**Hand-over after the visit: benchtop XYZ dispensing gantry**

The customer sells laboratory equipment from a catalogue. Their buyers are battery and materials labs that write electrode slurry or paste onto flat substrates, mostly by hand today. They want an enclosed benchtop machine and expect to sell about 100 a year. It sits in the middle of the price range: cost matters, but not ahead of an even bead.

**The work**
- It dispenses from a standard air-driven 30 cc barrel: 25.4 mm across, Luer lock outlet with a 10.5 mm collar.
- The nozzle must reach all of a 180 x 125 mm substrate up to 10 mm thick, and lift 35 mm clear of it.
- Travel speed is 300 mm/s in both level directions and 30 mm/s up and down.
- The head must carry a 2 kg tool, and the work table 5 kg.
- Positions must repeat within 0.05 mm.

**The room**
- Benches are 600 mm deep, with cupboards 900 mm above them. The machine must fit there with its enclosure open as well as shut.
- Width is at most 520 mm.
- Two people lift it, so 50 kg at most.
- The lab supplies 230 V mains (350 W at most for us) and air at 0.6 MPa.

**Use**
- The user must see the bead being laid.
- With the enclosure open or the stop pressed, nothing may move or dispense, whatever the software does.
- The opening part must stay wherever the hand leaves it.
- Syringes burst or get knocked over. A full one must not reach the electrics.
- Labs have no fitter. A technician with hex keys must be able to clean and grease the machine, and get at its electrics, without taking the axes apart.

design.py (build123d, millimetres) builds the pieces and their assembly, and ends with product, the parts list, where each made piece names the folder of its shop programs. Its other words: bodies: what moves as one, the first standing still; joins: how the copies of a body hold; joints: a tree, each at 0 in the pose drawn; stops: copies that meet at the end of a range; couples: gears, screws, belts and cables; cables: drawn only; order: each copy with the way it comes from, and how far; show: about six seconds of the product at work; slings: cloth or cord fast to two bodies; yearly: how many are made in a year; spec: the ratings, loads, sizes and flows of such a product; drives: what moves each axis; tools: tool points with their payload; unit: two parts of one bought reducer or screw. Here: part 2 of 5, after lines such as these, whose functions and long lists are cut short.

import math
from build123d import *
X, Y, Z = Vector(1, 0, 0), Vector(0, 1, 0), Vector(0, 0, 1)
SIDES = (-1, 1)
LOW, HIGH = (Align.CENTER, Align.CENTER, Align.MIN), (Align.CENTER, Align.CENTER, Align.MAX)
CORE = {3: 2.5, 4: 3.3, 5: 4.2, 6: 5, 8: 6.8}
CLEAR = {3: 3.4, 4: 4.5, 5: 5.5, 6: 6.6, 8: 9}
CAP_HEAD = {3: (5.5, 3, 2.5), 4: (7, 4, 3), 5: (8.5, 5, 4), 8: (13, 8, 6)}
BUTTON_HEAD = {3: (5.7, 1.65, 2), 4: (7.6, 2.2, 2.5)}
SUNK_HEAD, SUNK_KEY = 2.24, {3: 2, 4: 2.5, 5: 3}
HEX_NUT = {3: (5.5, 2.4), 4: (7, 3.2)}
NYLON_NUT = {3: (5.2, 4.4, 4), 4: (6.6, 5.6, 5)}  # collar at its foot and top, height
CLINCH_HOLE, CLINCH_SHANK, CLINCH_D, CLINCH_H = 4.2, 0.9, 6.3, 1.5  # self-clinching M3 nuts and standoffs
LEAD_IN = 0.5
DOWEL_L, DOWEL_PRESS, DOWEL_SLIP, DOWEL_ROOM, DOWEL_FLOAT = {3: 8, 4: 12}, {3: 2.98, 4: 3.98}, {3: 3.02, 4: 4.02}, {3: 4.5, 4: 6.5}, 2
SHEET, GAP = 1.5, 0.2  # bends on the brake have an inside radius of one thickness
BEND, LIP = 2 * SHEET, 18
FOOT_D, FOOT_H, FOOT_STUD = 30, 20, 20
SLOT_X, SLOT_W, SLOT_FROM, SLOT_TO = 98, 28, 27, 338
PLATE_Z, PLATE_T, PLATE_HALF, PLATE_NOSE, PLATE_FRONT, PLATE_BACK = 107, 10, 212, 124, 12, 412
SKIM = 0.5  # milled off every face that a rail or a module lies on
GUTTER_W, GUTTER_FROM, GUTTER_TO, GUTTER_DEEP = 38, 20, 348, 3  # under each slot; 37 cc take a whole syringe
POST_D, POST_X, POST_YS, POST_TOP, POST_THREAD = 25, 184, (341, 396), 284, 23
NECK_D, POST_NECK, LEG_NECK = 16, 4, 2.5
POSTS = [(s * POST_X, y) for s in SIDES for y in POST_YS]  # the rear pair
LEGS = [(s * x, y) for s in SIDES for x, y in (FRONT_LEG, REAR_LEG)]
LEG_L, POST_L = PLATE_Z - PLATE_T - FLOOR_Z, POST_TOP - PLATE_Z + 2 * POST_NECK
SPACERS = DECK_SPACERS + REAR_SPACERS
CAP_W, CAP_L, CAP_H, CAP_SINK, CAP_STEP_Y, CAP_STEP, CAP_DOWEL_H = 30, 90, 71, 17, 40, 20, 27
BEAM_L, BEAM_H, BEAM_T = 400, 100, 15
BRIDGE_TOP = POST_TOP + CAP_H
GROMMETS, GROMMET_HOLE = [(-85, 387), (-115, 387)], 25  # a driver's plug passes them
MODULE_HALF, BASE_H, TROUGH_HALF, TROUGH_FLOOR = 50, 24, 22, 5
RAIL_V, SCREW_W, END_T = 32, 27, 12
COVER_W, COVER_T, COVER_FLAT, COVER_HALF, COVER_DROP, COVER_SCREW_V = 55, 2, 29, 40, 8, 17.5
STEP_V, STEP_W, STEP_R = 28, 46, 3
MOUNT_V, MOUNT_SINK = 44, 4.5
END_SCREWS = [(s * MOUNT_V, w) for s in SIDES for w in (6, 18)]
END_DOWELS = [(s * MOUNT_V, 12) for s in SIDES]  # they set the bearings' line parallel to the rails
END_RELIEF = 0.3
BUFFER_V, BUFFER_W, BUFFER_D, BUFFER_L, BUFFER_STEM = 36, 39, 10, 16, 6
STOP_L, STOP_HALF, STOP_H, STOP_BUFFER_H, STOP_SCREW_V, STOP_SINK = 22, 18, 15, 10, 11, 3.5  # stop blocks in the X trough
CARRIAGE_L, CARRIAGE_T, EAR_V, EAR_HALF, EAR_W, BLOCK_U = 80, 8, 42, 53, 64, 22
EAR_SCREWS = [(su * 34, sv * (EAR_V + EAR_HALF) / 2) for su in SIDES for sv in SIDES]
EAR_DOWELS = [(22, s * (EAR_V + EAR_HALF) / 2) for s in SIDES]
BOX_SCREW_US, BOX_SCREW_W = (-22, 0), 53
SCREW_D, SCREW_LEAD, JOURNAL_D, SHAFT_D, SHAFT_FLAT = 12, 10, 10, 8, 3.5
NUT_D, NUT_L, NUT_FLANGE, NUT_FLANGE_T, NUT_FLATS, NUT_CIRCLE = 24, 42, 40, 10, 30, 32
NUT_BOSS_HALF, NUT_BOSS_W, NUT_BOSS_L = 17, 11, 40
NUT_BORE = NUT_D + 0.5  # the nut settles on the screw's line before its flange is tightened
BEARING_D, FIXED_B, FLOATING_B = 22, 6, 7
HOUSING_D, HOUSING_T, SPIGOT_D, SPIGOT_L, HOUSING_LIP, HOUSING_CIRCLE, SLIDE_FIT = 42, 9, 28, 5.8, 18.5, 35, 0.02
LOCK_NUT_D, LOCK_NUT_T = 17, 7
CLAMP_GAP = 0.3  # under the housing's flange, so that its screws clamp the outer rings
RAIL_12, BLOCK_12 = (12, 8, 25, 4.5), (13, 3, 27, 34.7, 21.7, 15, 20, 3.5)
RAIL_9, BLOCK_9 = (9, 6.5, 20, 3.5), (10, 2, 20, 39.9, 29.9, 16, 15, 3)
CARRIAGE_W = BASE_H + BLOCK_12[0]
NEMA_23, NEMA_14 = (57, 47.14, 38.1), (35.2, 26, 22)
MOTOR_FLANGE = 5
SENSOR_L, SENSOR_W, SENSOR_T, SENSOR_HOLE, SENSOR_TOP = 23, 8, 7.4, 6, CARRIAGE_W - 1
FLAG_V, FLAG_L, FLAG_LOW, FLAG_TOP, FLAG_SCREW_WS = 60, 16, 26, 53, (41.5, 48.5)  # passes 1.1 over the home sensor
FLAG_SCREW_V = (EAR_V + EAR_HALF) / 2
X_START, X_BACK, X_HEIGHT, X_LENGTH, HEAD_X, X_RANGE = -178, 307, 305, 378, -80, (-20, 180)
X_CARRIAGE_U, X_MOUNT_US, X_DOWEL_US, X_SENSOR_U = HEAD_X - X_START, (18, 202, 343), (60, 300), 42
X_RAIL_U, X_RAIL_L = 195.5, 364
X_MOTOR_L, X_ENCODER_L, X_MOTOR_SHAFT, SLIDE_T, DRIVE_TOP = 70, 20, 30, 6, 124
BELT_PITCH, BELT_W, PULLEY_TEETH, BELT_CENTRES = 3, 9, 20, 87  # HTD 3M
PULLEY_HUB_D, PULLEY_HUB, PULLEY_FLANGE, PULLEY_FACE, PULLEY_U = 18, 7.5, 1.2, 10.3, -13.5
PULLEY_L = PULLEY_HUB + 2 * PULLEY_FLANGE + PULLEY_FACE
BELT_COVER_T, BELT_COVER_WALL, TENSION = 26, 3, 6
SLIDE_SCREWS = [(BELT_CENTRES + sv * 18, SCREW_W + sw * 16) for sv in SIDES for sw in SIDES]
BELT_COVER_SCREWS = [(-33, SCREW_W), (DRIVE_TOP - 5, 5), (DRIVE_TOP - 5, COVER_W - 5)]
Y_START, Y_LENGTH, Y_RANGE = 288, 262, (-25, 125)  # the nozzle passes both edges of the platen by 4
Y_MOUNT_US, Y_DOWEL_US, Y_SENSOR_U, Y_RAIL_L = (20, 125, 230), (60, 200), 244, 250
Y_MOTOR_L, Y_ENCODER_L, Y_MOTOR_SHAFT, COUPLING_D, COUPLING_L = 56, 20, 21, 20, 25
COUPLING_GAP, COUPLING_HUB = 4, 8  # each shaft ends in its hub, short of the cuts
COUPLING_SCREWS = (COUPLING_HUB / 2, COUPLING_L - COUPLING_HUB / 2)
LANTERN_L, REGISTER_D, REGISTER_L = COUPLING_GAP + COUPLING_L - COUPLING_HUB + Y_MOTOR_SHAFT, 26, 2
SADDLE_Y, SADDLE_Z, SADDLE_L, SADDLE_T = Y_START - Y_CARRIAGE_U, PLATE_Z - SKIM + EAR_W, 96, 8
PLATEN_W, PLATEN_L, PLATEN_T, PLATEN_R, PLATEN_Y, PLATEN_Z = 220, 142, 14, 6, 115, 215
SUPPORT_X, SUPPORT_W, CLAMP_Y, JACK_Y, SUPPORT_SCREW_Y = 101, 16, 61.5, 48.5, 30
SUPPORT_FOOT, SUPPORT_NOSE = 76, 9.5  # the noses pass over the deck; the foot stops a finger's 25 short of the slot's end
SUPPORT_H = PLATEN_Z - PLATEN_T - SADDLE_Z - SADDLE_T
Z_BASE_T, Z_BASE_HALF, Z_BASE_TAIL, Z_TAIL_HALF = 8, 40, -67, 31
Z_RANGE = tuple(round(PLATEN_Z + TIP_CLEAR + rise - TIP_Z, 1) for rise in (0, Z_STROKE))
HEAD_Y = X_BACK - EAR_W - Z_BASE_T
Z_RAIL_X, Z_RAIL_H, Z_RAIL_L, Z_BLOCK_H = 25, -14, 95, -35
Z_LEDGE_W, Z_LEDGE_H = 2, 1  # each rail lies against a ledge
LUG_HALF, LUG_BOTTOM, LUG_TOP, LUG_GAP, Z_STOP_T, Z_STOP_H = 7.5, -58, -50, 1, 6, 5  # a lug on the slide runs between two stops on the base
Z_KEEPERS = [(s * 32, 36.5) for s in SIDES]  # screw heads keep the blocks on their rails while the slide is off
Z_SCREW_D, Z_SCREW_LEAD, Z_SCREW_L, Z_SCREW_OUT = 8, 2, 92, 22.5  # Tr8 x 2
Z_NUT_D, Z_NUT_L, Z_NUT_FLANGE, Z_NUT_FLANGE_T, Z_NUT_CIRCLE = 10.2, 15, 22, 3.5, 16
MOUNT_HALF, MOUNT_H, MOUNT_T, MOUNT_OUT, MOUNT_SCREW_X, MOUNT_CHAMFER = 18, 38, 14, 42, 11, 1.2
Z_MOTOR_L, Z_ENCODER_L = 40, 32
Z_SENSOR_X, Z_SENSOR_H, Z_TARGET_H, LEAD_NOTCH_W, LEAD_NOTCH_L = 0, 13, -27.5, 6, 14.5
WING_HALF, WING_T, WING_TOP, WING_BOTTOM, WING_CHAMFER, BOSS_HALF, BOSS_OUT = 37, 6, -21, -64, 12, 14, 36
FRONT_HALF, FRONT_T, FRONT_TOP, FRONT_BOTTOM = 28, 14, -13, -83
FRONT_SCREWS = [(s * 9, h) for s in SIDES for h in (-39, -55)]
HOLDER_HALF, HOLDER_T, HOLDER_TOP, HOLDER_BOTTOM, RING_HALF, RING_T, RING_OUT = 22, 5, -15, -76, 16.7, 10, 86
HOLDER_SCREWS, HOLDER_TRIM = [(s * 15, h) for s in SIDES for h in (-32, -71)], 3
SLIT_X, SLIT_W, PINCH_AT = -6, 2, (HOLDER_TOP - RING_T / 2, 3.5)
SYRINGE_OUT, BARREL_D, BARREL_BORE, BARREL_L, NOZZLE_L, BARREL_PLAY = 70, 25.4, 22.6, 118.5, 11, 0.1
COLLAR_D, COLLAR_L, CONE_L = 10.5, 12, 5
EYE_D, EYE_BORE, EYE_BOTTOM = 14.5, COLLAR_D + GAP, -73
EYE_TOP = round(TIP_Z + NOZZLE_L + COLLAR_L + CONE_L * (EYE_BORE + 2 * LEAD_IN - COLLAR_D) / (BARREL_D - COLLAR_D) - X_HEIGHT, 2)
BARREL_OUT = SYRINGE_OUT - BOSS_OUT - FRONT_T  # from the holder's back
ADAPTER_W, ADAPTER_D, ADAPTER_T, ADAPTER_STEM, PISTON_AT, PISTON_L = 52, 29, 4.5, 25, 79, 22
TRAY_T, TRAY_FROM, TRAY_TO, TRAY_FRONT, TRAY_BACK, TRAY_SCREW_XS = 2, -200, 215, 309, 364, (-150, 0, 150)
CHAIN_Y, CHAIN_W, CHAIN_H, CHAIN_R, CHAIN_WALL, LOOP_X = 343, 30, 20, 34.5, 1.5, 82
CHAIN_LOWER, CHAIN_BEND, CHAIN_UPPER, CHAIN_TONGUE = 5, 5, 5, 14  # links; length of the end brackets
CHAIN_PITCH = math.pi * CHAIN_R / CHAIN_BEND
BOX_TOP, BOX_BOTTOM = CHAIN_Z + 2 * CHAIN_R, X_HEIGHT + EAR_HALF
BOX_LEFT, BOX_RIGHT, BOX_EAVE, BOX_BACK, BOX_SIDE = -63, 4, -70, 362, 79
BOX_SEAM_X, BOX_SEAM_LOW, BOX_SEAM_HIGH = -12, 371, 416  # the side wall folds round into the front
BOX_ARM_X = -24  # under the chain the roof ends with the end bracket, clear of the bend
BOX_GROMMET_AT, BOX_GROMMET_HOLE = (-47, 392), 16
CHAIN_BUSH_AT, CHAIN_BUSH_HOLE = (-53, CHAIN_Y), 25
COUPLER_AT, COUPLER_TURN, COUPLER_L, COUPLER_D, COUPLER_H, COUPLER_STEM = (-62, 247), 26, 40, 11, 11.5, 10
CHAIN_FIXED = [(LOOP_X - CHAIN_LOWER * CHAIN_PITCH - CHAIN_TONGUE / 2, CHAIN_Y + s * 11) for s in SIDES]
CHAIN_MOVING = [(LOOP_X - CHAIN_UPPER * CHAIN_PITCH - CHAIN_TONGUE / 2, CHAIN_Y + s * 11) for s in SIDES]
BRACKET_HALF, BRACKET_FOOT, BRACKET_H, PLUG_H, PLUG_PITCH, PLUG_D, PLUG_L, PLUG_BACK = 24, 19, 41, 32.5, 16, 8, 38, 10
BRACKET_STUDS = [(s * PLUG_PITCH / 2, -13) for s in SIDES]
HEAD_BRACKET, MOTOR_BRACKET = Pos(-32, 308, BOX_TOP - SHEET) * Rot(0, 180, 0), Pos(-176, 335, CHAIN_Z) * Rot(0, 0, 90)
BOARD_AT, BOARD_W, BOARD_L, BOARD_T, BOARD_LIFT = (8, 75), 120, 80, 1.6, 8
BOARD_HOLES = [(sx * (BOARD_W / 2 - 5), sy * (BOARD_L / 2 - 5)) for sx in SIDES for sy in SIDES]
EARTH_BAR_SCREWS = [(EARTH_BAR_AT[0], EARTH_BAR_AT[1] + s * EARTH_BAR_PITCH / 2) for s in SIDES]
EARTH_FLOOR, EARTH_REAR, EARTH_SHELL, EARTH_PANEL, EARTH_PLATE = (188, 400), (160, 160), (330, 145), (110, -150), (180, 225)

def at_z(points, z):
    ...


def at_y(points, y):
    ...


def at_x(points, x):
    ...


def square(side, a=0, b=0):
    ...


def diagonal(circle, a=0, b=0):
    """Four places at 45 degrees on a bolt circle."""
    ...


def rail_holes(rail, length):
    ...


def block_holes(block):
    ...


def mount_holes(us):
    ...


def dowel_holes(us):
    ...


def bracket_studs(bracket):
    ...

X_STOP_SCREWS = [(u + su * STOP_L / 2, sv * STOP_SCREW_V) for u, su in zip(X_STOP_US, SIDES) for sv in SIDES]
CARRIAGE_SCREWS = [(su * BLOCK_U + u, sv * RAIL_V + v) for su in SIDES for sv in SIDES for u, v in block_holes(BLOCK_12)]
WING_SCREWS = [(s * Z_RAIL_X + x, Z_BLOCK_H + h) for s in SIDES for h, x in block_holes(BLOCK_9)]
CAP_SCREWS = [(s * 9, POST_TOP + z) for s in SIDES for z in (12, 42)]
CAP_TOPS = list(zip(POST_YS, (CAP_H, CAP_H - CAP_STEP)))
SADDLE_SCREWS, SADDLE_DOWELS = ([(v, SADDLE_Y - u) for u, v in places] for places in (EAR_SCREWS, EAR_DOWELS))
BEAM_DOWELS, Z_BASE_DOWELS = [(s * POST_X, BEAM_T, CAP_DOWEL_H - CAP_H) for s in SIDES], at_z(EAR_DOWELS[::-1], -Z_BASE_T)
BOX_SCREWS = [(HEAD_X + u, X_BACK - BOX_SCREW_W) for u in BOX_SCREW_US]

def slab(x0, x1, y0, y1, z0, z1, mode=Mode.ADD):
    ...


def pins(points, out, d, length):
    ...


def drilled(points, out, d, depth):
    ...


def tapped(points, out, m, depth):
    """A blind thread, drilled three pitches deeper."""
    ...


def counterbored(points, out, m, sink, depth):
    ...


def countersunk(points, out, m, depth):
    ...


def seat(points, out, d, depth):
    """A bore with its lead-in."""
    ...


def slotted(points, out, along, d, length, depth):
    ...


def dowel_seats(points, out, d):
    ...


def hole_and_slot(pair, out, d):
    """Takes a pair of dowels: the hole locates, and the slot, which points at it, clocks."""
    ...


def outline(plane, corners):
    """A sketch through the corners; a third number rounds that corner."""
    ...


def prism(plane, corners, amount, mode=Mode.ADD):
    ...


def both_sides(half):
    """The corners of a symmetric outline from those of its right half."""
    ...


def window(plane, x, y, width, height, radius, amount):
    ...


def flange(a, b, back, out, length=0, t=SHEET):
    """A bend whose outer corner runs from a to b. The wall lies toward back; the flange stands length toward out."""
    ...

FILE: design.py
# ---------------------------------------------------------------- frame
def make_base_plate():
    """Carries the Y module on a milled seat and the posts in bored ones; its gutters keep spills off the electrics"""
    motor = Y_START + END_T + LANTERN_L
    with BuildPart() as plate:
        prism(Plane.XY, both_sides([(PLATE_NOSE, PLATE_FRONT, 6), (PLATE_NOSE, 50, 6), (PLATE_HALF, 50, 6), (PLATE_HALF, PLATE_BACK, 6), (32, PLATE_BACK, 6),
            (32, Y_START + END_T - 4, 6)]), -PLATE_T)  # the notch clears Y motor and coupling housing
        window(Plane.XY, (GROMMETS[0][0] + GROMMETS[1][0]) / 2, GROMMETS[0][1], 56, 30, 10, -PLATE_T)
        window(Plane.XY, 0, motor / 2, 2 * MODULE_HALF + 4, motor + 6, 12, -SKIM)
        for s in SIDES:
            window(Plane.XY, s * SLOT_X, (GUTTER_FROM + GUTTER_TO) / 2, GUTTER_W, GUTTER_TO - GUTTER_FROM, 12, -GUTTER_DEEP)
        seat(at_z(POSTS, 0), Z, NECK_D, POST_NECK + 0.5)
        drilled(at_z(POSTS + LEGS, 0), Z, CLEAR[8], PLATE_T)
        drilled(at_z(SPACERS + EARTH_BAR_SCREWS, 0), Z, 3, PLATE_T)
        drilled([(v, Y_START - u, 0) for u, v in mount_holes(Y_MOUNT_US)] + at_z([EARTH_PLATE], 0), Z, 4, PLATE_T)
        dowel_seats([(v, Y_START - u, -SKIM) for u, v in dowel_holes(Y_DOWEL_US)], Z, 4)
    return plate.part


def column(length, necks):
    """Bright bar with a thread in each end; necks: how far its lower and its upper end are turned down."""
    with BuildPart() as bar:
        rod(POST_D, necks[0], length - necks[1])
        rod(NECK_D - SLIDE_FIT, 0, length)
        rims = bar.edges().filter_by(GeomType.CIRCLE)
        chamfer([rim for rim in rims if rim.radius > NECK_D / 2 or round(rim.arc_center.Z, 3) in (0, length)], LEAD_IN)
        for z, out in ((0, -Z), (length, Z)):
            tapped([(0, 0, z)], out, 8, POST_THREAD)
    return bar.part


def make_post():
    return column(POST_L, (POST_NECK, POST_NECK))


def make_leg():
    return column(LEG_L, (LEG_NECK, 0))


def make_post_cap():
    """Joins two posts to the beam; the front post's spigot locates it, and the rear one has play"""
    with BuildPart() as cap:
        prism(Plane.YZ.offset(-CAP_W / 2), [(0, 0), (CAP_L, 0), (CAP_L, CAP_H - CAP_STEP), (CAP_STEP_Y, CAP_H - CAP_STEP, 8), (CAP_STEP_Y, CAP_H), (0, CAP_H)], CAP_W)
        for (y, top), play in zip(CAP_TOPS, (0, 0.5)):
            counterbored([(0, y - X_BACK - BEAM_T, top)], Z, 8, CAP_SINK, top)
            seat([(0, y - X_BACK - BEAM_T, 0)], -Z, NECK_D + play, POST_NECK + 0.5)
        tapped([(x, 0, z - POST_TOP) for x, z in CAP_SCREWS], -Y, 5, 12)
        drilled([(0, 0, CAP_DOWEL_H)], -Y, DOWEL_PRESS[4], DOWEL_L[4] / 2)
    return cap.part


def make_beam():
    """Flat bar behind the X module; its top front edge lies on the x axis"""
    with BuildPart() as beam:
        slab(-BEAM_L / 2, BEAM_L / 2, 0, BEAM_T, -BEAM_H, 0)
        countersunk([(s * POST_X + x, 0, z - BRIDGE_TOP) for s in SIDES for x, z in CAP_SCREWS], -Y, 5, BEAM_T)
        drilled([(X_START + u, 0, X_HEIGHT + v - BRIDGE_TOP) for u, v in mount_holes(X_MOUNT_US)], -Y, 4, BEAM_T)
        dowel_seats([(X_START + u, 0, X_HEIGHT + v - BRIDGE_TOP) for u, v in dowel_holes(X_DOWEL_US)], -Y, 4)
        hole_and_slot(BEAM_DOWELS, Y, 4)
        tapped([(x, BEAM_T / 2, 0) for x in TRAY_SCREW_XS], Z, 4, 9)
    return beam.part


def make_chain_tray():
    with BuildPart() as tray:
        prism(Plane.XY, [(TRAY_FROM, TRAY_FRONT, 2), (TRAY_TO, TRAY_FRONT, 2), (TRAY_TO, TRAY_BACK - 2 * TRAY_T, 2), (TRAY_FROM, TRAY_BACK - 2 * TRAY_T, 2)], TRAY_T)
        flange((-165, TRAY_BACK, TRAY_T), (165, TRAY_BACK, TRAY_T), -Y, -Z, 16, TRAY_T)
        drilled([(x, X_BACK + BEAM_T / 2, TRAY_T) for x in TRAY_SCREW_XS], Z, CLEAR[4], TRAY_T)
        drilled(at_z(CHAIN_FIXED, TRAY_T), Z, CLINCH_HOLE, TRAY_T)
        drilled(at_z(bracket_studs(MOTOR_BRACKET), TRAY_T), Z, 3, TRAY_T)
    return tray.part


def make_plug_bracket():
    """Angle for three M8 sockets; the plugs lie over its foot"""
    with BuildPart() as bracket:
        slab(-BRACKET_HALF, BRACKET_HALF, -BRACKET_FOOT, -BEND, 0, SHEET)
        flange((-BRACKET_HALF, 0, 0), (BRACKET_HALF, 0, 0), -Y, Z, BRACKET_H)
        drilled(at_z(BRACKET_STUDS, SHEET), Z, CLEAR[3], SHEET)
        drilled([(k * PLUG_PITCH, 0, PLUG_H) for k in (-1, 0, 1)], Y, PLUG_D + GAP, SHEET)
    return bracket.part


# ---------------------------------------------------------------- linear modules
# The rails lie against a low ledge; ledges, rail pads and back are milled after extrusion
LEDGE_V, LEDGE_W, PAD_V = RAIL_V - RAIL_12[0] / 2, BASE_H + 1.5, RAIL_V + RAIL_12[0] / 2 - SKIM
TROUGH = [(TROUGH_HALF, LEDGE_W), (TROUGH_HALF, TROUGH_FLOOR + 3), (TROUGH_HALF - 3, TROUGH_FLOOR)]
BASE_SECTION = both_sides([(MODULE_HALF, 0), (MODULE_HALF, BASE_H), (LEDGE_V, BASE_H), (LEDGE_V, LEDGE_W), *TROUGH])
BASE_EXTRUSION = both_sides([(MODULE_HALF, -SKIM), (MODULE_HALF, BASE_H), (PAD_V, BASE_H), (PAD_V, BASE_H + SKIM), (LEDGE_V + SKIM, BASE_H + SKIM),
                             (LEDGE_V + SKIM, LEDGE_W), *TROUGH])
BASE_VOIDS = [[(s * v, w) for v, w in ((28, 5), (37, 5), (38, 6), (38, 13), (37, 14), (28, 14), (27, 13), (27, 6))] for s in SIDES]
COVER_TOP = COVER_W + COVER_T
COVER_SECTION = both_sides([(COVER_SCREW_V - 0.6, COVER_TOP), (COVER_SCREW_V, COVER_TOP - 0.3), (COVER_SCREW_V + 0.6, COVER_TOP), (COVER_FLAT, COVER_TOP),
    (COVER_HALF, COVER_TOP - COVER_DROP),
                            (COVER_HALF - 1.2, COVER_TOP - COVER_DROP - 1.6), (COVER_FLAT - 0.7, COVER_W)])


def module_base(length, rail_u, rail_length, mounts, dowels, sensor_u, side, stops=()):
    with BuildPart() as base:
        prism(Plane.YZ, BASE_SECTION, length)
        for void in BASE_VOIDS:
            prism(Plane.YZ, void, length, Mode.SUBTRACT)
        drilled([(rail_u + u, s * RAIL_V, BASE_H) for u in rail_holes(RAIL_12, rail_length) for s in SIDES], Z, 3, 12)
        counterbored(at_z(mount_holes(mounts), BASE_H), Z, 4, MOUNT_SINK, BASE_H)
        hole_and_slot(at_z(dowel_holes(dowels), 0), -Z, 4)
        for u, out in ((0, -X), (length, X)):
            tapped(at_x(END_SCREWS, u), out, 4, 11)
            drilled(at_x(END_DOWELS, u), out, DOWEL_PRESS[3], DOWEL_L[3] / 2)
        tapped([(sensor_u, side * MODULE_HALF, SENSOR_TOP - SENSOR_L + SENSOR_HOLE)], Y * side, 3, 6)
        if stops:
            drilled(at_z(stops, TROUGH_FLOOR), Z, 4, TROUGH_FLOOR)
    return base.part


def make_x_base():
    return module_base(X_LENGTH, X_RAIL_U, X_RAIL_L, X_MOUNT_US, X_DOWEL_US, X_SENSOR_U, -1, X_STOP_SCREWS)


def make_y_base():
    return module_base(Y_LENGTH, Y_LENGTH / 2, Y_RAIL_L, Y_MOUNT_US, Y_DOWEL_US, Y_SENSOR_U, 1)


def make_stop_block():
    """Ends the X travel before the head meets motor or wall; its buffer looks along x and takes the nut or its boss"""
    with BuildPart() as block:
        slab(-STOP_L, 0, -STOP_HALF, STOP_HALF, 0, STOP_H)
        counterbored([(-STOP_L / 2, s * STOP_SCREW_V, STOP_H) for s in SIDES], Z, 4, STOP_SINK, STOP_H)
        seat([(0, 0, STOP_BUFFER_H)], X, BUFFER_STEM, 7)
    return block.part


def make_home_flag():
    """Steel vane on a carriage's corner, for the inductive home sensor; x = 0 is the carriage's end"""
    foot = CARRIAGE_W + 0.5
    with BuildPart() as flag:
        slab(0, SHEET, EAR_V + 1, FLAG_V - BEND, foot, FLAG_TOP)
        flange((SHEET, FLAG_V, foot), (SHEET, FLAG_V, FLAG_TOP), -Y, -X)
        prism(Plane.XZ.offset(-FLAG_V), [(-SHEET, FLAG_LOW, 2), (-SHEET, FLAG_TOP), (-FLAG_L, FLAG_TOP, 2), (-FLAG_L, FLAG_LOW, 2)], SHEET)
        drilled([(SHEET, FLAG_SCREW_V, w) for w in FLAG_SCREW_WS], X, CLEAR[3], SHEET)
    return flag.part


def cover_screws(length):
    return [(u, s * COVER_SCREW_V, COVER_TOP) for u in (-END_T / 2, length + END_T / 2) for s in SIDES]


def module_cover(length):
    with BuildPart() as cover:
        prism(Plane.YZ.offset(-END_T), COVER_SECTION, length + 2 * END_T)
        drilled(cover_screws(length), Z, CLEAR[3], COVER_T)
    return cover.part


def make_x_cover():
    return module_cover(X_LENGTH)


def make_y_cover():
    return module_cover(Y_LENGTH)


END_OUTLINE = both_sides([(MODULE_HALF, END_RELIEF), (MODULE_HALF, STEP_W), (STEP_V, STEP_W, STEP_R), (STEP_V, COVER_W)])


def end_plate_holes(inner, outer, inward):
    """What every end plate has: screws and dowels into the base, two buffers and the cover's threads."""
    counterbored(at_x(END_SCREWS, outer), -inward, 4, 4.5, END_T)
    hole_and_slot(at_x(END_DOWELS, inner), inward, 3)
    seat([(inner, s * BUFFER_V, BUFFER_W) for s in SIDES], inward, BUFFER_STEM, 7)
    tapped([((inner + outer) / 2, s * COVER_SCREW_V, COVER_W) for s in SIDES], Z, 3, 7)


def fixed_bearing_seat():
    seat([(0, 0, SCREW_W)], X, SPIGOT_D, FIXED_B)
    drilled([(0, 0, SCREW_W)], X, HOUSING_LIP, END_T)
    counterbored(at_x(diagonal(HOUSING_CIRCLE, 0, SCREW_W), -END_T), -X, 3, 3.5, END_T)


def make_idle_plate():
    """Far end of a module; the 608 bearing floats in it."""
    with BuildPart() as plate:
        prism(Plane.YZ, END_OUTLINE, END_T)
        end_plate_holes(0, END_T, -X)
        seat([(0, 0, SCREW_W)], -X, BEARING_D, FLOATING_B + 2)
        drilled([(0, 0, SCREW_W)], -X, 17, END_T)
    return plate.part


def make_y_drive_plate():
    with BuildPart() as plate:
        prism(Plane.YZ, END_OUTLINE, -END_T)
        end_plate_holes(0, -END_T, X)
        fixed_bearing_seat()
        seat([(-END_T, 0, SCREW_W)], -X, REGISTER_D, REGISTER_L + 0.5)
        drilled(at_x(square(NEMA_23[1], 0, SCREW_W), 0), X, 4, END_T)
    return plate.part


def make_x_drive_plate():
    """End plate that reaches up to the X motor; its slots tension the belt."""
    notch = [(EAR_V, COVER_W), (EAR_V, STEP_W, STEP_R), (STEP_V, STEP_W, STEP_R), (STEP_V, COVER_W)]
    with BuildPart() as plate:
        prism(Plane.YZ, [(-MODULE_HALF, END_RELIEF), (DRIVE_TOP, END_RELIEF), (DRIVE_TOP, COVER_W), *both_sides(notch), (-MODULE_HALF, COVER_W)], -END_T)
        end_plate_holes(0, -END_T, X)
        fixed_bearing_seat()
        with BuildSketch(Plane.YZ):
            with Locations((BELT_CENTRES - TENSION / 4, SCREW_W)):
                SlotCenterToCenter(TENSION, 25)
            with Locations(*[(v - TENSION / 4, w) for v, w in SLIDE_SCREWS]):
                SlotCenterToCenter(TENSION, CLEAR[4])
        extrude(amount=-END_T, mode=Mode.SUBTRACT)
        drilled(at_x(BELT_COVER_SCREWS, 0), X, 3, END_T)
    return plate.part


def make_bearing_housing():
    """Holds the pair of 7900 bearings; its spigot centres it in the drive plate"""
    with BuildPart() as housing:
        Cylinder(HOUSING_D / 2, HOUSING_T, align=LOW)
        Cylinder((SPIGOT_D - SLIDE_FIT) / 2, SPIGOT_L, align=HIGH)
        chamfer(housing.edges().group_by(Axis.Z)[0] + housing.edges().group_by(Axis.Z)[-1], LEAD_IN)
        seat([(0, 0, -SPIGOT_L)], -Z, BEARING_D, SPIGOT_L + FIXED_B - CLAMP_GAP)
        drilled([(0, 0, HOUSING_T)], Z, HOUSING_LIP, HOUSING_T)
        drilled(at_z(diagonal(HOUSING_CIRCLE), HOUSING_T), Z, 3, HOUSING_T)
    return housing.part


def make_carriage():
    """Rides on four blocks; its ears reach round the cover and its boss takes the ball nut."""
    end, top = CARRIAGE_L / 2, CARRIAGE_W + CARRIAGE_T
    with BuildPart() as carriage:
        prism(Plane.YZ.offset(-end), both_sides([(EAR_HALF, CARRIAGE_W), (EAR_HALF, EAR_W), (EAR_V, EAR_W), (EAR_V, top)]), CARRIAGE_L)
        slab(end - NUT_BOSS_L, end, -NUT_BOSS_HALF, NUT_BOSS_HALF, NUT_BOSS_W, CARRIAGE_W)
        seat([(end, 0, SCREW_W)], X, NUT_BORE, NUT_L - NUT_FLANGE_T + 1)
        drilled([(end, 0, SCREW_W)], X, SCREW_D + 2, NUT_BOSS_L)
        tapped(at_x(diagonal(NUT_CIRCLE, 0, SCREW_W), end), X, 4, 10)
        counterbored(at_z(CARRIAGE_SCREWS, EAR_W), Z, 3, EAR_W - CARRIAGE_W - 3, EAR_W - CARRIAGE_W)
        tapped(at_z(EAR_SCREWS, EAR_W), Z, 4, 10)
        dowel_seats(at_z(EAR_DOWELS, EAR_W), Z, 3)
        tapped([(u, EAR_HALF, BOX_SCREW_W) for u in BOX_SCREW_US], Y, 3, 6)
        for s in SIDES:
            tapped([(s * end, s * FLAG_SCREW_V, w) for w in FLAG_SCREW_WS], X * s, 3, 6)
    return carriage.part


def make_motor_slide():
    """Carries the X motor on its NEMA 23 pilot and slides up to tension the belt."""
    with BuildPart() as slide:
        slab(-NEMA_23[0] / 2, NEMA_23[0] / 2, -SCREW_W, COVER_W - SCREW_W, 0, SLIDE_T)
        seat([(0, 0, SLIDE_T)], Z, NEMA_23[2], SLIDE_T)
        drilled(at_z(square(NEMA_23[1]) + [(v - BELT_CENTRES, w - SCREW_W) for v, w in SLIDE_SCREWS], SLIDE_T), Z, 4, SLIDE_T)
    return slide.part


def make_belt_cover():
    with BuildPart() as cover:
        slab(-MODULE_HALF, DRIVE_TOP, 0, COVER_W, -BELT_COVER_T, 0)
        window(Plane.XY, (DRIVE_TOP - 27) / 2, SCREW_W, DRIVE_TOP + 17, 44, 13, BELT_COVER_WALL - BELT_COVER_T)
        drilled(at_z(BELT_COVER_SCREWS, 0), Z, CLEAR[3], BELT_COVER_T)
    return cover.part


def make_coupling_housing():
    """Its spigot in the Y drive plate centres the NEMA 23 face on the ball screw; a key reaches the coupling from the side"""
    with BuildPart() as housing:
        slab(-STEP_V, STEP_V, -SCREW_W, COVER_W - SCREW_W, -LANTERN_L, 0)
        rod(REGISTER_D - SLIDE_FIT, 0, REGISTER_L)
        seat([(0, 0, -LANTERN_L)], -Z, NEMA_23[2], LANTERN_L - 3)
        drilled([(0, 0, REGISTER_L)], Z, COUPLING_D + 2, LANTERN_L)
        drilled(at_z(square(NEMA_23[1]), 0), Z, CLEAR[4], LANTERN_L)
        drilled([(STEP_V, 0, -COUPLING_GAP - z) for z in COUPLING_SCREWS], X, 8, 12)
    return housing.part


# ---------------------------------------------------------------- Y table
def make_saddle():
    """Reaches from the Y carriage to the two supports"""
    half, front, back = SUPPORT_X + SUPPORT_W / 2, SADDLE_Y - SADDLE_L / 2, SADDLE_Y + SADDLE_L / 2
    with BuildPart() as saddle:
        prism(Plane.XY, both_sides([(half, front, 4), (half, back, 4)]), SADDLE_T)
        window(Plane.XY, 0, SADDLE_Y, 60, 50, 10, SADDLE_T)
        hole_and_slot(at_z(SADDLE_DOWELS, 0), -Z, 3)
        drilled(at_z(SADDLE_SCREWS, SADDLE_T), Z, CLEAR[4], SADDLE_T)
        drilled([(sx * SUPPORT_X, PLATEN_Y + sy * SUPPORT_SCREW_Y, SADDLE_T) for sx in SIDES for sy in SIDES], Z, CLEAR[5], SADDLE_T)
    return saddle.part


def make_platen_support():
    with BuildPart() as support:
        for length, depth in ((PLATEN_L, SUPPORT_NOSE), (SUPPORT_FOOT, SUPPORT_H)):
            prism(Plane.XY.offset(SUPPORT_H), both_sides([(SUPPORT_W / 2, -length / 2, 3), (SUPPORT_W / 2, length / 2, 3)]), -depth)
        tapped([(0, s * CLAMP_Y, SUPPORT_H) for s in SIDES], Z, 5, 11)
        tapped([(0, s * SUPPORT_SCREW_Y, 0) for s in SIDES], -Z, 5, 11)
    return support.part


def make_platen():
    """At each corner a cap screw pulls it down and a jack screw levels it."""
    with BuildPart() as platen:
        with BuildSketch():
            RectangleRounded(PLATEN_W, PLATEN_L, PLATEN_R)
        extrude(amount=-PLATEN_T)
        counterbored([(sx * SUPPORT_X, sy * CLAMP_Y, 0) for sx in SIDES for sy in SIDES], Z, 5, 7, PLATEN_T)
        seat([(sx * SUPPORT_X, sy * JACK_Y, 0) for sx in SIDES for sy in SIDES], Z, 6, PLATEN_T)
    return platen.part


# ---------------------------------------------------------------- Z unit
def make_z_base():
    """Dowelled and screwed to the X carriage's ears; it carries both rails, both stops, and the motor mount in its notch."""
    with BuildPart() as base:
        prism(Plane.XY, both_sides([(Z_TAIL_HALF, Z_BASE_TAIL), (Z_TAIL_HALF, -EAR_HALF - 6, 4), (Z_BASE_HALF, -EAR_HALF), (Z_BASE_HALF, EAR_HALF),
            (MOUNT_HALF + 0.1, EAR_HALF), (MOUNT_HALF + 0.1, MOUNT_H, 2)]), -Z_BASE_T)
        ledge = Z_RAIL_X - RAIL_9[0] / 2
        for s in SIDES:
            slab(s * ledge, s * (ledge - Z_LEDGE_W), Z_RAIL_H - Z_RAIL_L / 2, Z_RAIL_H + Z_RAIL_L / 2, 0, Z_LEDGE_H)
        slab(-LUG_HALF, LUG_HALF, Z_BASE_TAIL, LUG_BOTTOM + Z_RANGE[0], 0, Z_STOP_H)
        slab(-LUG_HALF, LUG_HALF, LUG_TOP + Z_RANGE[1], LUG_TOP + Z_RANGE[1] + Z_STOP_T, 0, Z_STOP_H)
        counterbored(at_z(EAR_SCREWS, 0), Z, 4, 4.5, Z_BASE_T)
        hole_and_slot(Z_BASE_DOWELS, -Z, 3)
        drilled([(s * Z_RAIL_X, Z_RAIL_H + h, 0) for s in SIDES for h in rail_holes(RAIL_9, Z_RAIL_L)]
            + [(Z_SENSOR_X, Z_SENSOR_H + SENSOR_L - SENSOR_HOLE, 0)], Z, 3, Z_BASE_T)
        drilled(at_z(Z_KEEPERS, 0), Z, 4, Z_BASE_T)
        tapped([(s * MOUNT_SCREW_X, MOUNT_H, -Z_BASE_T / 2) for s in SIDES], Y, 3, 7)
    return base.part


def make_z_motor_mount():
    """NEMA 14 face; its origin lies under the motor's axis."""
    back = Z_SCREW_OUT + Z_BASE_T
    with BuildPart() as mount:
        slab(-MOUNT_HALF, MOUNT_HALF, Z_SCREW_OUT - MOUNT_OUT, back, 0, MOUNT_T)
        chamfer(mount.faces().sort_by(Axis.Z)[0].edges().filter_by(Axis.Y), MOUNT_CHAMFER)  # clears the notch's corners
        seat([(0, 0, MOUNT_T)], Z, NEMA_14[2], MOUNT_T)
        counterbored(at_z(square(NEMA_14[1]), 0), -Z, 3, 5, MOUNT_T)
        drilled([(s * MOUNT_SCREW_X, back - Z_BASE_T / 2, MOUNT_T) for s in SIDES], Z, CLEAR[3], MOUNT_T)
        slotted([(Z_SENSOR_X, back, MOUNT_T)], Z, Y, LEAD_NOTCH_W, 2 * LEAD_NOTCH_L - LEAD_NOTCH_W, MOUNT_T)  # the sensor's lead is laid in with its plug on
    return mount.part

def make_z_slide():
    """Two wings on the blocks, and between them the boss for the lead nut."""
    back = BLOCK_9[0]
    with BuildPart() as slide:
        prism(Plane.XY.offset(back), both_sides([(WING_HALF - WING_CHAMFER, WING_BOTTOM), (WING_HALF, WING_BOTTOM + WING_CHAMFER), (WING_HALF, WING_TOP)]), WING_T)
        slab(-BOSS_HALF, BOSS_HALF, WING_BOTTOM, WING_TOP, back, BOSS_OUT)
        slab(-LUG_HALF, LUG_HALF, LUG_BOTTOM, LUG_TOP, LUG_GAP, back)
        counterbored(at_z(WING_SCREWS, back + WING_T), Z, 3, 3.5, WING_T)
        tapped(at_z(FRONT_SCREWS, BOSS_OUT), Z, 4, 9)
        seat([(0, WING_TOP, Z_SCREW_OUT)], Y, Z_NUT_D + 0.1, WING_TOP - WING_BOTTOM)
        tapped(at_y(diagonal(Z_NUT_CIRCLE, 0, Z_SCREW_OUT), WING_TOP), Y, 3, 8)
        tapped([(Z_SENSOR_X, Z_TARGET_H, back)], -Z, 3, 5)  # a steel screw head trips the home sensor
        drilled([(Z_SENSOR_X, Z_TARGET_H, back)], -Z, CORE[3], Z_SCREW_OUT - back)  # its core hole runs into the nut's bore
    return slide.part


def make_z_front_plate():
    with BuildPart() as plate:
        slab(-FRONT_HALF, FRONT_HALF, FRONT_BOTTOM, FRONT_TOP, 0, FRONT_T)
        counterbored(at_z(FRONT_SCREWS, FRONT_T), Z, 4, 5, FRONT_T)
        drilled(at_z(HOLDER_SCREWS, FRONT_T), Z, 3, FRONT_T)
    return plate.part


HOLDER_OUTLINE = [(-HOLDER_HALF, HOLDER_BOTTOM), (HOLDER_HALF, HOLDER_BOTTOM), (HOLDER_HALF, HOLDER_TOP), (-RING_HALF, HOLDER_TOP),
                  (-RING_HALF, HOLDER_TOP - RING_T - SLIT_W), (-HOLDER_HALF, HOLDER_TOP - RING_T - SLIT_W)]


def make_syringe_holder():
    """The eye gives every 30 cc barrel the same place and height; a screw from the left draws the slit ring shut all round it."""
    under, fixed = HOLDER_TOP - RING_T, SLIT_X + SLIT_W / 2
    with BuildPart() as holder:
        prism(Plane.XY, HOLDER_OUTLINE, HOLDER_T)
        slab(-RING_HALF, RING_HALF, under, HOLDER_TOP, 0, RING_OUT - BOSS_OUT - FRONT_T)
        slab(-EYE_D / 2, EYE_D / 2, EYE_BOTTOM, EYE_TOP, 0, BARREL_OUT)
        pins([(0, EYE_BOTTOM, BARREL_OUT)], Y, EYE_D, EYE_TOP - EYE_BOTTOM)
        seat([(0, HOLDER_TOP, BARREL_OUT)], Y, BARREL_D + BARREL_PLAY, RING_T)
        seat([(0, EYE_TOP, BARREL_OUT)], Y, EYE_BORE, EYE_TOP - EYE_BOTTOM)
        slab(fixed - SLIT_W, fixed, under, HOLDER_TOP, 0, BARREL_OUT, Mode.SUBTRACT)
        slab(-HOLDER_HALF, fixed, under - SLIT_W, under, 0, HOLDER_T, Mode.SUBTRACT)
        drilled([(-RING_HALF, *PINCH_AT)], -X, CLEAR[3], RING_HALF + SLIT_X)
        tapped([(fixed, *PINCH_AT)], -X, 3, 9.5)
        slotted(at_z(HOLDER_SCREWS, HOLDER_T), Z, Y, CLEAR[3], HOLDER_TRIM, HOLDER_T)
    return holder.part


def make_cable_box():
    """Takes the head's leads and air tube back to the drag chain."""
    foot, shelf, end, side = BOX_SCREWS[0][0] - 6, HEAD_Y + 33, BOX_RIGHT - BEND - 1, HEAD_Y + BOX_SIDE
    seam, low, high = BOX_SEAM_X - 0.5, BOX_SEAM_LOW - 2, BOX_SEAM_HIGH + 1
    fold = shelf + 3  # the side's bend begins behind the foot, where the punch reaches it
    with BuildPart() as box:
        prism(Plane.XZ.offset(-HEAD_Y), [(BOX_LEFT, BOX_BOTTOM + BEND), (BOX_RIGHT, BOX_BOTTOM + BEND), (BOX_RIGHT, low), (seam, low), (seam, high), (end, high),
            (end, BOX_TOP - BEND), (BOX_EAVE, BOX_TOP - BEND), (BOX_EAVE, low, 2), (BOX_LEFT, low, 2)], -SHEET)
        flange((BOX_EAVE, HEAD_Y, BOX_TOP), (end, HEAD_Y, BOX_TOP), -Z, Y)
        prism(Plane.XY.offset(BOX_TOP), [(BOX_EAVE, HEAD_Y + BEND), (end, HEAD_Y + BEND), (end + 2, HEAD_Y + BEND + 2), (end + 2, fold), (end + 1, fold),
            (end + 1, side), (BOX_ARM_X, side, 3), (BOX_ARM_X, BOX_BACK, 3), (BOX_EAVE, BOX_BACK, 3)], -SHEET)
        flange((BOX_LEFT, HEAD_Y, BOX_BOTTOM), (BOX_RIGHT, HEAD_Y, BOX_BOTTOM), Z, Y)
        prism(Plane.XY.offset(BOX_BOTTOM), [(BOX_LEFT, HEAD_Y + BEND), (BOX_RIGHT, HEAD_Y + BEND), (BOX_RIGHT, shelf, 3),
            (foot, shelf, 3), (foot, HEAD_Y + 11, 3), (BOX_LEFT, HEAD_Y + 11)], SHEET)
        flange((BOX_RIGHT, fold, BOX_TOP), (BOX_RIGHT, side, BOX_TOP), -X, -Z, BOX_TOP - BOX_SEAM_LOW)
        prism(Plane.YZ.offset(BOX_RIGHT), [(HEAD_Y + BEND, BOX_SEAM_LOW), (fold, BOX_SEAM_LOW), (fold, BOX_TOP - 2), (HEAD_Y + BEND + 2, BOX_TOP - 2),
            (HEAD_Y + BEND, BOX_SEAM_HIGH)], -SHEET)
        flange((BOX_RIGHT, HEAD_Y, BOX_SEAM_LOW), (BOX_RIGHT, HEAD_Y, BOX_SEAM_HIGH), Y, -X, BOX_RIGHT - BOX_SEAM_X)
        drilled(at_z(bracket_studs(HEAD_BRACKET), BOX_TOP), Z, 3, SHEET)
        drilled(at_y([BOX_GROMMET_AT], HEAD_Y), -Y, BOX_GROMMET_HOLE, SHEET)
        drilled(at_z([COUPLER_AT], BOX_TOP), Z, COUPLER_STEM + GAP, SHEET)
        drilled(at_z(CHAIN_MOVING, BOX_TOP), Z, CLINCH_HOLE, SHEET)
        drilled(at_z(BOX_SCREWS, BOX_BOTTOM), -Z, CLEAR[3], SHEET)
        drilled(at_z([CHAIN_BUSH_AT], BOX_TOP), Z, CHAIN_BUSH_HOLE, SHEET)
    return box.part


def make_controller_board():
    with BuildPart() as board:
        with BuildSketch():
            Rectangle(BOARD_W, BOARD_L)
            with Locations(*BOARD_HOLES):
                Circle(3.2 / 2, mode=Mode.SUBTRACT)
        extrude(amount=BOARD_T)
    return board.part


# ---------------------------------------------------------------- bought: fasteners
def key_socket(top, key, depth):
    with BuildSketch(Plane.XY.offset(top)) as socket:
        RegularPolygon(key / 2, 6, major_radius=False)
    extrude(socket.sketch, -depth, mode=Mode.SUBTRACT)


def rod(d, z0, z1, mode=Mode.ADD):
    with Locations((0, 0, (z0 + z1) / 2)):
        Cylinder(d / 2, abs(z1 - z0), mode=mode)


def turned(*steps):
    """A round part through (diameter, z) points."""
    with BuildPart() as part:
        revolve(outline(Plane.XZ, [(d / 2, z) for d, z in steps]), Axis.Z)
    return part.part


def make_ring(bore, d, length):
    return turned((bore, 0), (d, 0), (d, length), (bore, length))


def make_screw(standard, m, length):
    """ISO 4762 cap, ISO 7380 button, ISO 10642 countersunk or ISO 4026 set screw."""
    shank = [(0, -length), (0.77 * m, -length), (m, 0.12 * m - length)]
    with BuildPart() as screw:
        if standard == "ISO4762":
            d, high, key = CAP_HEAD[m]
            add(turned(*shank, (m, 0), (d, 0), (d, 0.9 * high), (0.9 * d, high), (0, high)))
            key_socket(high, key, 0.55 * high)
        elif standard == "ISO7380":
            d, high, key = BUTTON_HEAD[m]
            with BuildSketch(Plane.XZ):
                with BuildLine():
                    Polyline((0.22 * d, high), (0, high), *[(a / 2, z) for a, z in shank], (m / 2, 0), (d / 2, 0), (d / 2, 0.15 * high))
                    RadiusArc((d / 2, 0.15 * high), (0.22 * d, high), -0.55 * d)
                make_face()
            revolve(axis=Axis.Z)
            key_socket(high, key, 0.6 * high)
        elif standard == "ISO10642":
            add(turned(*shank, (m, (1 - SUNK_HEAD) * m / 2), (SUNK_HEAD * m, 0), (0, 0)))
            key_socket(0, SUNK_KEY[m], 0.44 * m)
        else:
            add(turned(*shank, (m, 0), (0, 0)))
            key_socket(0, m / 2, min(m, length) / 2)
    return screw.part


def make_nut(d, flats, high):
    with BuildPart() as nut:
        with BuildSketch():
            RegularPolygon(flats / 2, 6, major_radius=False)
            Circle(d / 2, mode=Mode.SUBTRACT)
        extrude(amount=high)
    return nut.part


def make_nylon_nut(m):
    """ISO 10511."""
    (flats, high), (foot, top, whole) = HEX_NUT[m], NYLON_NUT[m]
    with BuildPart() as nut:
        add(make_nut(m, flats, high))
        add(turned((m, high), (foot, high), (top, whole), (m, whole)))
    return nut.part


def make_clinch_nut(m):
    return turned((m, -CLINCH_SHANK), (CLINCH_HOLE, -CLINCH_SHANK), (CLINCH_HOLE, 0), (CLINCH_D, 0), (CLINCH_D, CLINCH_H), (m, CLINCH_H))


def make_pin(d, length):
    return turned((0, 0), (0.8 * d, 0), (d, 0.1 * d), (d, length - 0.1 * d), (0.8 * d, length), (0, length))


def make_stud(d, length):
    return turned((0, 0), (d, 0), (d, length - 0.12 * d), (0.77 * d, length), (0, length))


def make_standoff(length, stud):
    with BuildPart() as standoff:
        with BuildSketch():
            RegularPolygon(HEX_NUT[3][0] / 2, 6, major_radius=False)
        extrude(amount=length)
        rod(3, -stud, 0)
        drilled([(0, 0, length)], Z, 3, min(8, length - 2))
    return standoff.part


def make_foot():
    return turned((0, -FOOT_H), (25, -FOOT_H), (FOOT_D, -2), (0, -2))


def make_foot_stud():
    return turned((0, -2), (FOOT_D, -2), (FOOT_D, 0), (8, 0), (8, FOOT_STUD - 1), (6, FOOT_STUD), (0, FOOT_STUD))


def make_grommet(hole, t):
    with BuildPart() as grommet:
        rod(1.25 * hole, 0, 2)
        rod(1.25 * hole, -t - 2, -t)
        fillet(grommet.edges().filter_by(GeomType.CIRCLE), 0.8)
        rod(hole, -t, 0)
        rod(0.75 * hole, -t - 2, 2, Mode.SUBTRACT)
    return grommet.part


def make_snap_bushing(hole, t):
    bore, barb = hole - 2.4, hole + 0.8
    with BuildPart() as bushing:
        add(turned((bore, -t - 4), (hole - 0.6, -t - 4), (barb, -t - 0.4), (barb, -t), (hole, -t), (hole, 0), (hole + 3, 0), (hole + 3, 1.5), (bore, 1.5)))
        with PolarLocations(hole / 2, 6):
            Box(4, 2, t + 4, align=HIGH, mode=Mode.SUBTRACT)
    return bushing.part


# ---------------------------------------------------------------- bought: guides and drives
def rail_section(rail, play=0):
    w, h = rail[0] / 2 + play, rail[1]
    return both_sides([(w, 0), (w, 0.45 * h), (w - 1, 0.58 * h), (w - 1, 0.68 * h), (w, 0.8 * h), (w, h + play)])


def make_rail(rail, length):
    with BuildPart() as bar:
        prism(Plane.YZ.offset(-length / 2), rail_section(rail), length)
        holes = [(u, 0, rail[1]) for u in rail_holes(rail, length)]
        drilled(holes, Z, 3.5, rail[1])
        drilled(holes, Z, 6, rail[3])
    return bar.part


def make_block(rail, block):
    high, gap, width, length, steel = block[:5]
    with BuildPart() as body:
        slab(-steel / 2, steel / 2, -width / 2, width / 2, gap, high)
        slab(1.5 - length / 2, length / 2 - 1.5, 0.3 - width / 2, width / 2 - 0.3, gap, high - 0.4)
        prism(Plane.YZ.offset(-length / 2), rail_section(rail, 0.02), length, Mode.SUBTRACT)
        drilled(at_z(block_holes(block), high), Z, 3, block[7])
    return body.part


def make_block_seals(rail, block):
    high, gap, width, length = block[:4]
    with BuildPart() as seals:
        for s in SIDES:
            slab(s * (length / 2 - 1.5), s * length / 2, 0.3 - width / 2, width / 2 - 0.3, gap, high - 0.4)
        prism(Plane.YZ.offset(-length / 2), rail_section(rail, 0.02), length, Mode.SUBTRACT)
    return seals.part


def make_ball_screw(length, drive_end):
    """Along z from the drive plate's inner face, with its ends machined for the bearings and a flat for the set screw."""
    neck, far = -FIXED_B - LOCK_NUT_T - 0.5, length + 1
    groove = far + FLOATING_B
    with BuildPart() as screw:
        add(turned((0, drive_end), (SHAFT_D - 1, drive_end), (SHAFT_D, drive_end + 0.5), (SHAFT_D, neck), (JOURNAL_D, neck), (JOURNAL_D, FIXED_B),
            (SCREW_D, FIXED_B), (SCREW_D, far), (SHAFT_D, far),
                  (SHAFT_D, groove), (7.6, groove), (7.6, groove + 0.9), (SHAFT_D, groove + 0.9), (SHAFT_D, groove + 2.5), (0, groove + 2.5)))
        slab(SHAFT_FLAT, SHAFT_D, -SHAFT_D, SHAFT_D, drive_end, drive_end + 9, Mode.SUBTRACT)
    return screw.part


def make_ball_nut():
    with BuildPart() as nut:
        Cylinder(NUT_FLANGE / 2, NUT_FLANGE_T, align=LOW)
        Box(NUT_FLANGE, NUT_FLATS, NUT_FLANGE_T, align=LOW, mode=Mode.INTERSECT)
        rod(NUT_D - SLIDE_FIT, NUT_FLANGE_T - NUT_L, 0)
        drilled([(0, 0, NUT_FLANGE_T)], Z, SCREW_D, NUT_L)
        drilled(at_z(diagonal(NUT_CIRCLE), NUT_FLANGE_T), Z, CLEAR[4], NUT_FLANGE_T)
    return nut.part


def make_inner_ring(bore, width):
    return make_ring(bore, bore + 0.32 * (BEARING_D - bore), width)


def make_outer_ring(bore, width):
    """The outer ring with the balls and shields, which lie 0.3 below its faces."""
    inner, lip = bore + 0.32 * (BEARING_D - bore) + 0.1, BEARING_D - 3.5
    return turned((inner, 0.3), (lip, 0.3), (lip, 0), (BEARING_D, 0), (BEARING_D, width), (lip, width), (lip, width - 0.3), (inner, width - 0.3))


def make_lock_nut():
    with BuildPart() as nut:
        add(turned((JOURNAL_D, 0), (14, 0), (LOCK_NUT_D, 1.5), (LOCK_NUT_D, LOCK_NUT_T), (JOURNAL_D, LOCK_NUT_T)))
        Box(LOCK_NUT_D, 14, LOCK_NUT_T, align=LOW, mode=Mode.INTERSECT)
    return nut.part


def make_circlip():
    with BuildPart() as clip:
        add(make_ring(7.6, 11, 0.8))
        slab(0, 6, -0.6, 0.6, 0, 0.8, Mode.SUBTRACT)
    return clip.part


def make_buffer():
    """A barb on its stem grips the hole."""
    return turned((0, -6), (BUFFER_STEM - 0.6, -6), (BUFFER_STEM + 0.4, -3), (BUFFER_STEM, -3), (BUFFER_STEM, 0), (BUFFER_D, 0), (BUFFER_D, BUFFER_L - 1.5),
        (BUFFER_D - 3, BUFFER_L), (0, BUFFER_L))


def motor_body(face, z0, z1, notch):
    """A length of a stepper's body; size 23 is notched for the screw heads."""
    half, corner = face[0] / 2, face[0] / 2 - (notch or 3)
    quarter = [(half, corner), (corner, corner, 3), (corner, half)] if notch else [(half, corner), (corner, half)]
    prism(Plane.XY.offset(z0), both_sides([(x, -y, *r) for x, y, *r in quarter[::-1]] + quarter), z1 - z0)


def make_motor_caps(length):
    with BuildPart() as caps:
        motor_body(NEMA_23, -MOTOR_FLANGE, 0, 0)
        motor_body(NEMA_23, -length, 10 - length, 9.5)
        rod(NEMA_23[2] - 0.05, 0, 1.6)
        drilled([(0, 0, 1.6)], Z, SHAFT_D + 0.1, MOTOR_FLANGE + 1.6)
        drilled(at_z(square(NEMA_23[1]), 0), Z, 5, MOTOR_FLANGE)
    return caps.part


def make_motor_stator(length):
    with BuildPart() as stator:
        motor_body(NEMA_23, 10 - length, -MOTOR_FLANGE, 9.5)
        drilled([(0, 0, -MOTOR_FLANGE)], Z, 30.1, length - 10 - MOTOR_FLANGE)
    return stator.part


def make_motor_encoder(length, cap):
    with BuildPart() as encoder:
        motor_body(NEMA_23, -length - cap, -length, 9.5)
    return encoder.part


def make_motor_rotor(length, shaft):
    with BuildPart() as rotor:
        add(turned((0, 10.2 - length), (30, 10.2 - length), (30, -MOTOR_FLANGE - 0.2), (SHAFT_D, -MOTOR_FLANGE - 0.2), (SHAFT_D, shaft - 0.5),
            (SHAFT_D - 1, shaft), (0, shaft)))
        slab(SHAFT_FLAT, SHAFT_D, -SHAFT_D, SHAFT_D, 6, shaft, Mode.SUBTRACT)
    return rotor.part


def make_z_motor():
    """Size 14 stepper; its encoder housing has four screws in its top."""
    top = -Z_MOTOR_L - Z_ENCODER_L
    with BuildPart() as motor:
        motor_body(NEMA_14, -Z_MOTOR_L, 0, 0)
        prism(Plane.XY.offset(top), both_sides([(MOUNT_HALF, -MOUNT_HALF, 2), (MOUNT_HALF, MOUNT_HALF, 2)]), Z_ENCODER_L)
        rod(NEMA_14[2] - 0.05, 0, 2)
        drilled([(0, 0, 2)], Z, Z_SCREW_D + 0.1, 32)
        drilled(at_z(square(NEMA_14[1]), 0), Z, 3, 4.5)
        drilled(at_z(square(28), top), -Z, 5, 2)
        drilled(at_z(square(15), top), -Z, 3, 0.6)
        drilled([(0, MOUNT_HALF, -Z_MOTOR_L - 7)], Y, 12, 0.5)
    return motor.part


def make_z_screw():
    return turned((0, -29.8), (Z_SCREW_D, -29.8), (Z_SCREW_D, Z_SCREW_L - 1), (Z_SCREW_D - 2, Z_SCREW_L), (0, Z_SCREW_L))


def make_z_nut():
    with BuildPart() as nut:
        rod(Z_NUT_FLANGE, 0, Z_NUT_FLANGE_T)
        rod(Z_NUT_D, Z_NUT_FLANGE_T - Z_NUT_L, 0)
        drilled([(0, 0, Z_NUT_FLANGE_T)], Z, Z_SCREW_D, Z_NUT_L)
        drilled(at_z(diagonal(Z_NUT_CIRCLE), Z_NUT_FLANGE_T), Z, 3.5, Z_NUT_FLANGE_T)
    return nut.part


PITCH_R = PULLEY_TEETH * BELT_PITCH / (2 * math.pi)
PULLEY_R = PITCH_R - 0.38


def make_pulley():
    """From the hub's end along z."""
    with BuildPart() as pulley:
        rod(PULLEY_HUB_D, 0, PULLEY_HUB)
        rod(23, PULLEY_HUB, PULLEY_HUB + PULLEY_FLANGE)
        rod(23, PULLEY_L - PULLEY_FLANGE, PULLEY_L)
        with BuildSketch(Plane.XY.offset(PULLEY_HUB + PULLEY_FLANGE)):
            Circle(PULLEY_R)
            with PolarLocations(PULLEY_R - 0.3, PULLEY_TEETH):
                Circle(1, mode=Mode.SUBTRACT)
        extrude(amount=PULLEY_FACE)
        rod(SHAFT_D, 0, PULLEY_L, Mode.SUBTRACT)
        drilled([(PULLEY_HUB_D / 2, 0, PULLEY_HUB / 2)], X, 4, PULLEY_HUB_D / 2)
    return pulley.part


def make_belt():
    with BuildPart() as belt:
        with BuildSketch():
            with Locations((BELT_CENTRES / 2, 0)):
                SlotCenterToCenter(BELT_CENTRES, 2 * PITCH_R + 1.6)
                SlotCenterToCenter(BELT_CENTRES, 2 * PULLEY_R, mode=Mode.SUBTRACT)
                with GridLocations(BELT_PITCH, 2 * PULLEY_R - 0.4, 25, 2):
                    Circle(0.87)
        extrude(amount=BELT_W / 2, both=True)
    return belt.part


def make_coupling():
    """Beam coupling with a set screw in each hub."""
    with BuildPart() as coupling:
        add(make_ring(SHAFT_D + 2 * SLIDE_FIT, COUPLING_D, COUPLING_L))
        for k in range(4):
            slab(3 * (-1) ** k, -COUPLING_D * (-1) ** k, -COUPLING_D, COUPLING_D, COUPLING_HUB + 1 + 2.2 * k, COUPLING_HUB + 1.5 + 2.2 * k, Mode.SUBTRACT)
        drilled([(COUPLING_D / 2, 0, z) for z in COUPLING_SCREWS], X, 4, COUPLING_D / 2)
    return coupling.part


def make_sensor():
    """Flat inductive switch; the lead leaves at y = 0, and it senses through its face at the far end."""
    with BuildPart() as sensor:
        slab(-SENSOR_W / 2, SENSOR_W / 2, 0, SENSOR_L, 0, SENSOR_T)
        counterbored([(0, SENSOR_HOLE, SENSOR_T)], Z, 3, SENSOR_T - 3.5, SENSOR_T)
    return sensor.part


def make_drag_chain():
    """Its origin lies on the tray, under the middle of the bend."""
    r, half = CHAIN_H / 2, CHAIN_W / 2
    joints = ([(-k * CHAIN_PITCH, r) for k in range(CHAIN_LOWER, 0, -1)]
              + [(CHAIN_R * math.sin(k * math.pi / CHAIN_BEND), r + CHAIN_R - CHAIN_R * math.cos(k * math.pi / CHAIN_BEND)) for k in range(CHAIN_BEND + 1)]
              + [(-k * CHAIN_PITCH, r + 2 * CHAIN_R) for k in range(1, CHAIN_UPPER + 1)])
    with BuildPart() as chain:
        for k, (a, b) in enumerate(zip(joints, joints[1:])):
            along = Vector(b[0] - a[0], 0, b[1] - a[1])
            link = Plane(((a[0] + b[0]) / 2, 0, (a[1] + b[1]) / 2), along, -Y)
            for s in SIDES:
                with BuildSketch(link.offset(s * (half - 0.3 * (k % 2)))):
                    SlotCenterToCenter(along.length - 0.8 * (k % 2), CHAIN_H - 0.8 * (k % 2) - 0.4)
                extrude(amount=-s * (CHAIN_WALL - 0.3))
            with Locations(link):
                with GridLocations(1, CHAIN_H - CHAIN_WALL, 1, 2):
                    Box(CHAIN_PITCH / 2, CHAIN_WALL, CHAIN_W - 2)
        for x, z in (joints[0], joints[-1]):
            slab(x - CHAIN_TONGUE + 2, x + 2, 1 - half, half - 1, z - r, z - r + CHAIN_WALL)
            slab(x - CHAIN_TONGUE, x - 3, -half - 1, half + 1, z - r + CHAIN_WALL, z + r, Mode.SUBTRACT)
            drilled([(x - CHAIN_TONGUE / 2, y - CHAIN_Y, z - r + CHAIN_WALL) for _, y in CHAIN_FIXED], Z, CLEAR[3], CHAIN_WALL)
        for s in SIDES:
            drilled([(x, s * half, z) for x, z in joints[1:-1]], Y * s, 6, 0.6)
    return chain.part


# ---------------------------------------------------------------- bought: syringe set, from the outlet up
def make_barrel():
    with BuildPart() as barrel:
        add(turned((4.2, 0), (COLLAR_D, 0), (COLLAR_D, COLLAR_L), (BARREL_D, COLLAR_L + CONE_L), (BARREL_D, BARREL_L), (BARREL_BORE, BARREL_L),
            (BARREL_BORE, 18), (4.2, 12.5)))
        with BuildSketch(Plane.XY.offset(BARREL_L)):
            SlotOverall(ADAPTER_W - 8, ADAPTER_D - 2)
            Circle(BARREL_BORE / 2, mode=Mode.SUBTRACT)
        extrude(amount=-2.5)
    return barrel.part


def make_slurry():
    return turned((0, 12.5), (4.2, 12.5), (BARREL_BORE, 18), (BARREL_BORE, PISTON_AT), (0, PISTON_AT))


def make_piston():
    top = PISTON_AT + PISTON_L
    return turned((0, PISTON_AT), (BARREL_BORE, PISTON_AT), (BARREL_BORE, top), (BARREL_BORE - 2, top), (BARREL_BORE - 2, PISTON_AT + 2), (0, PISTON_AT + 2))
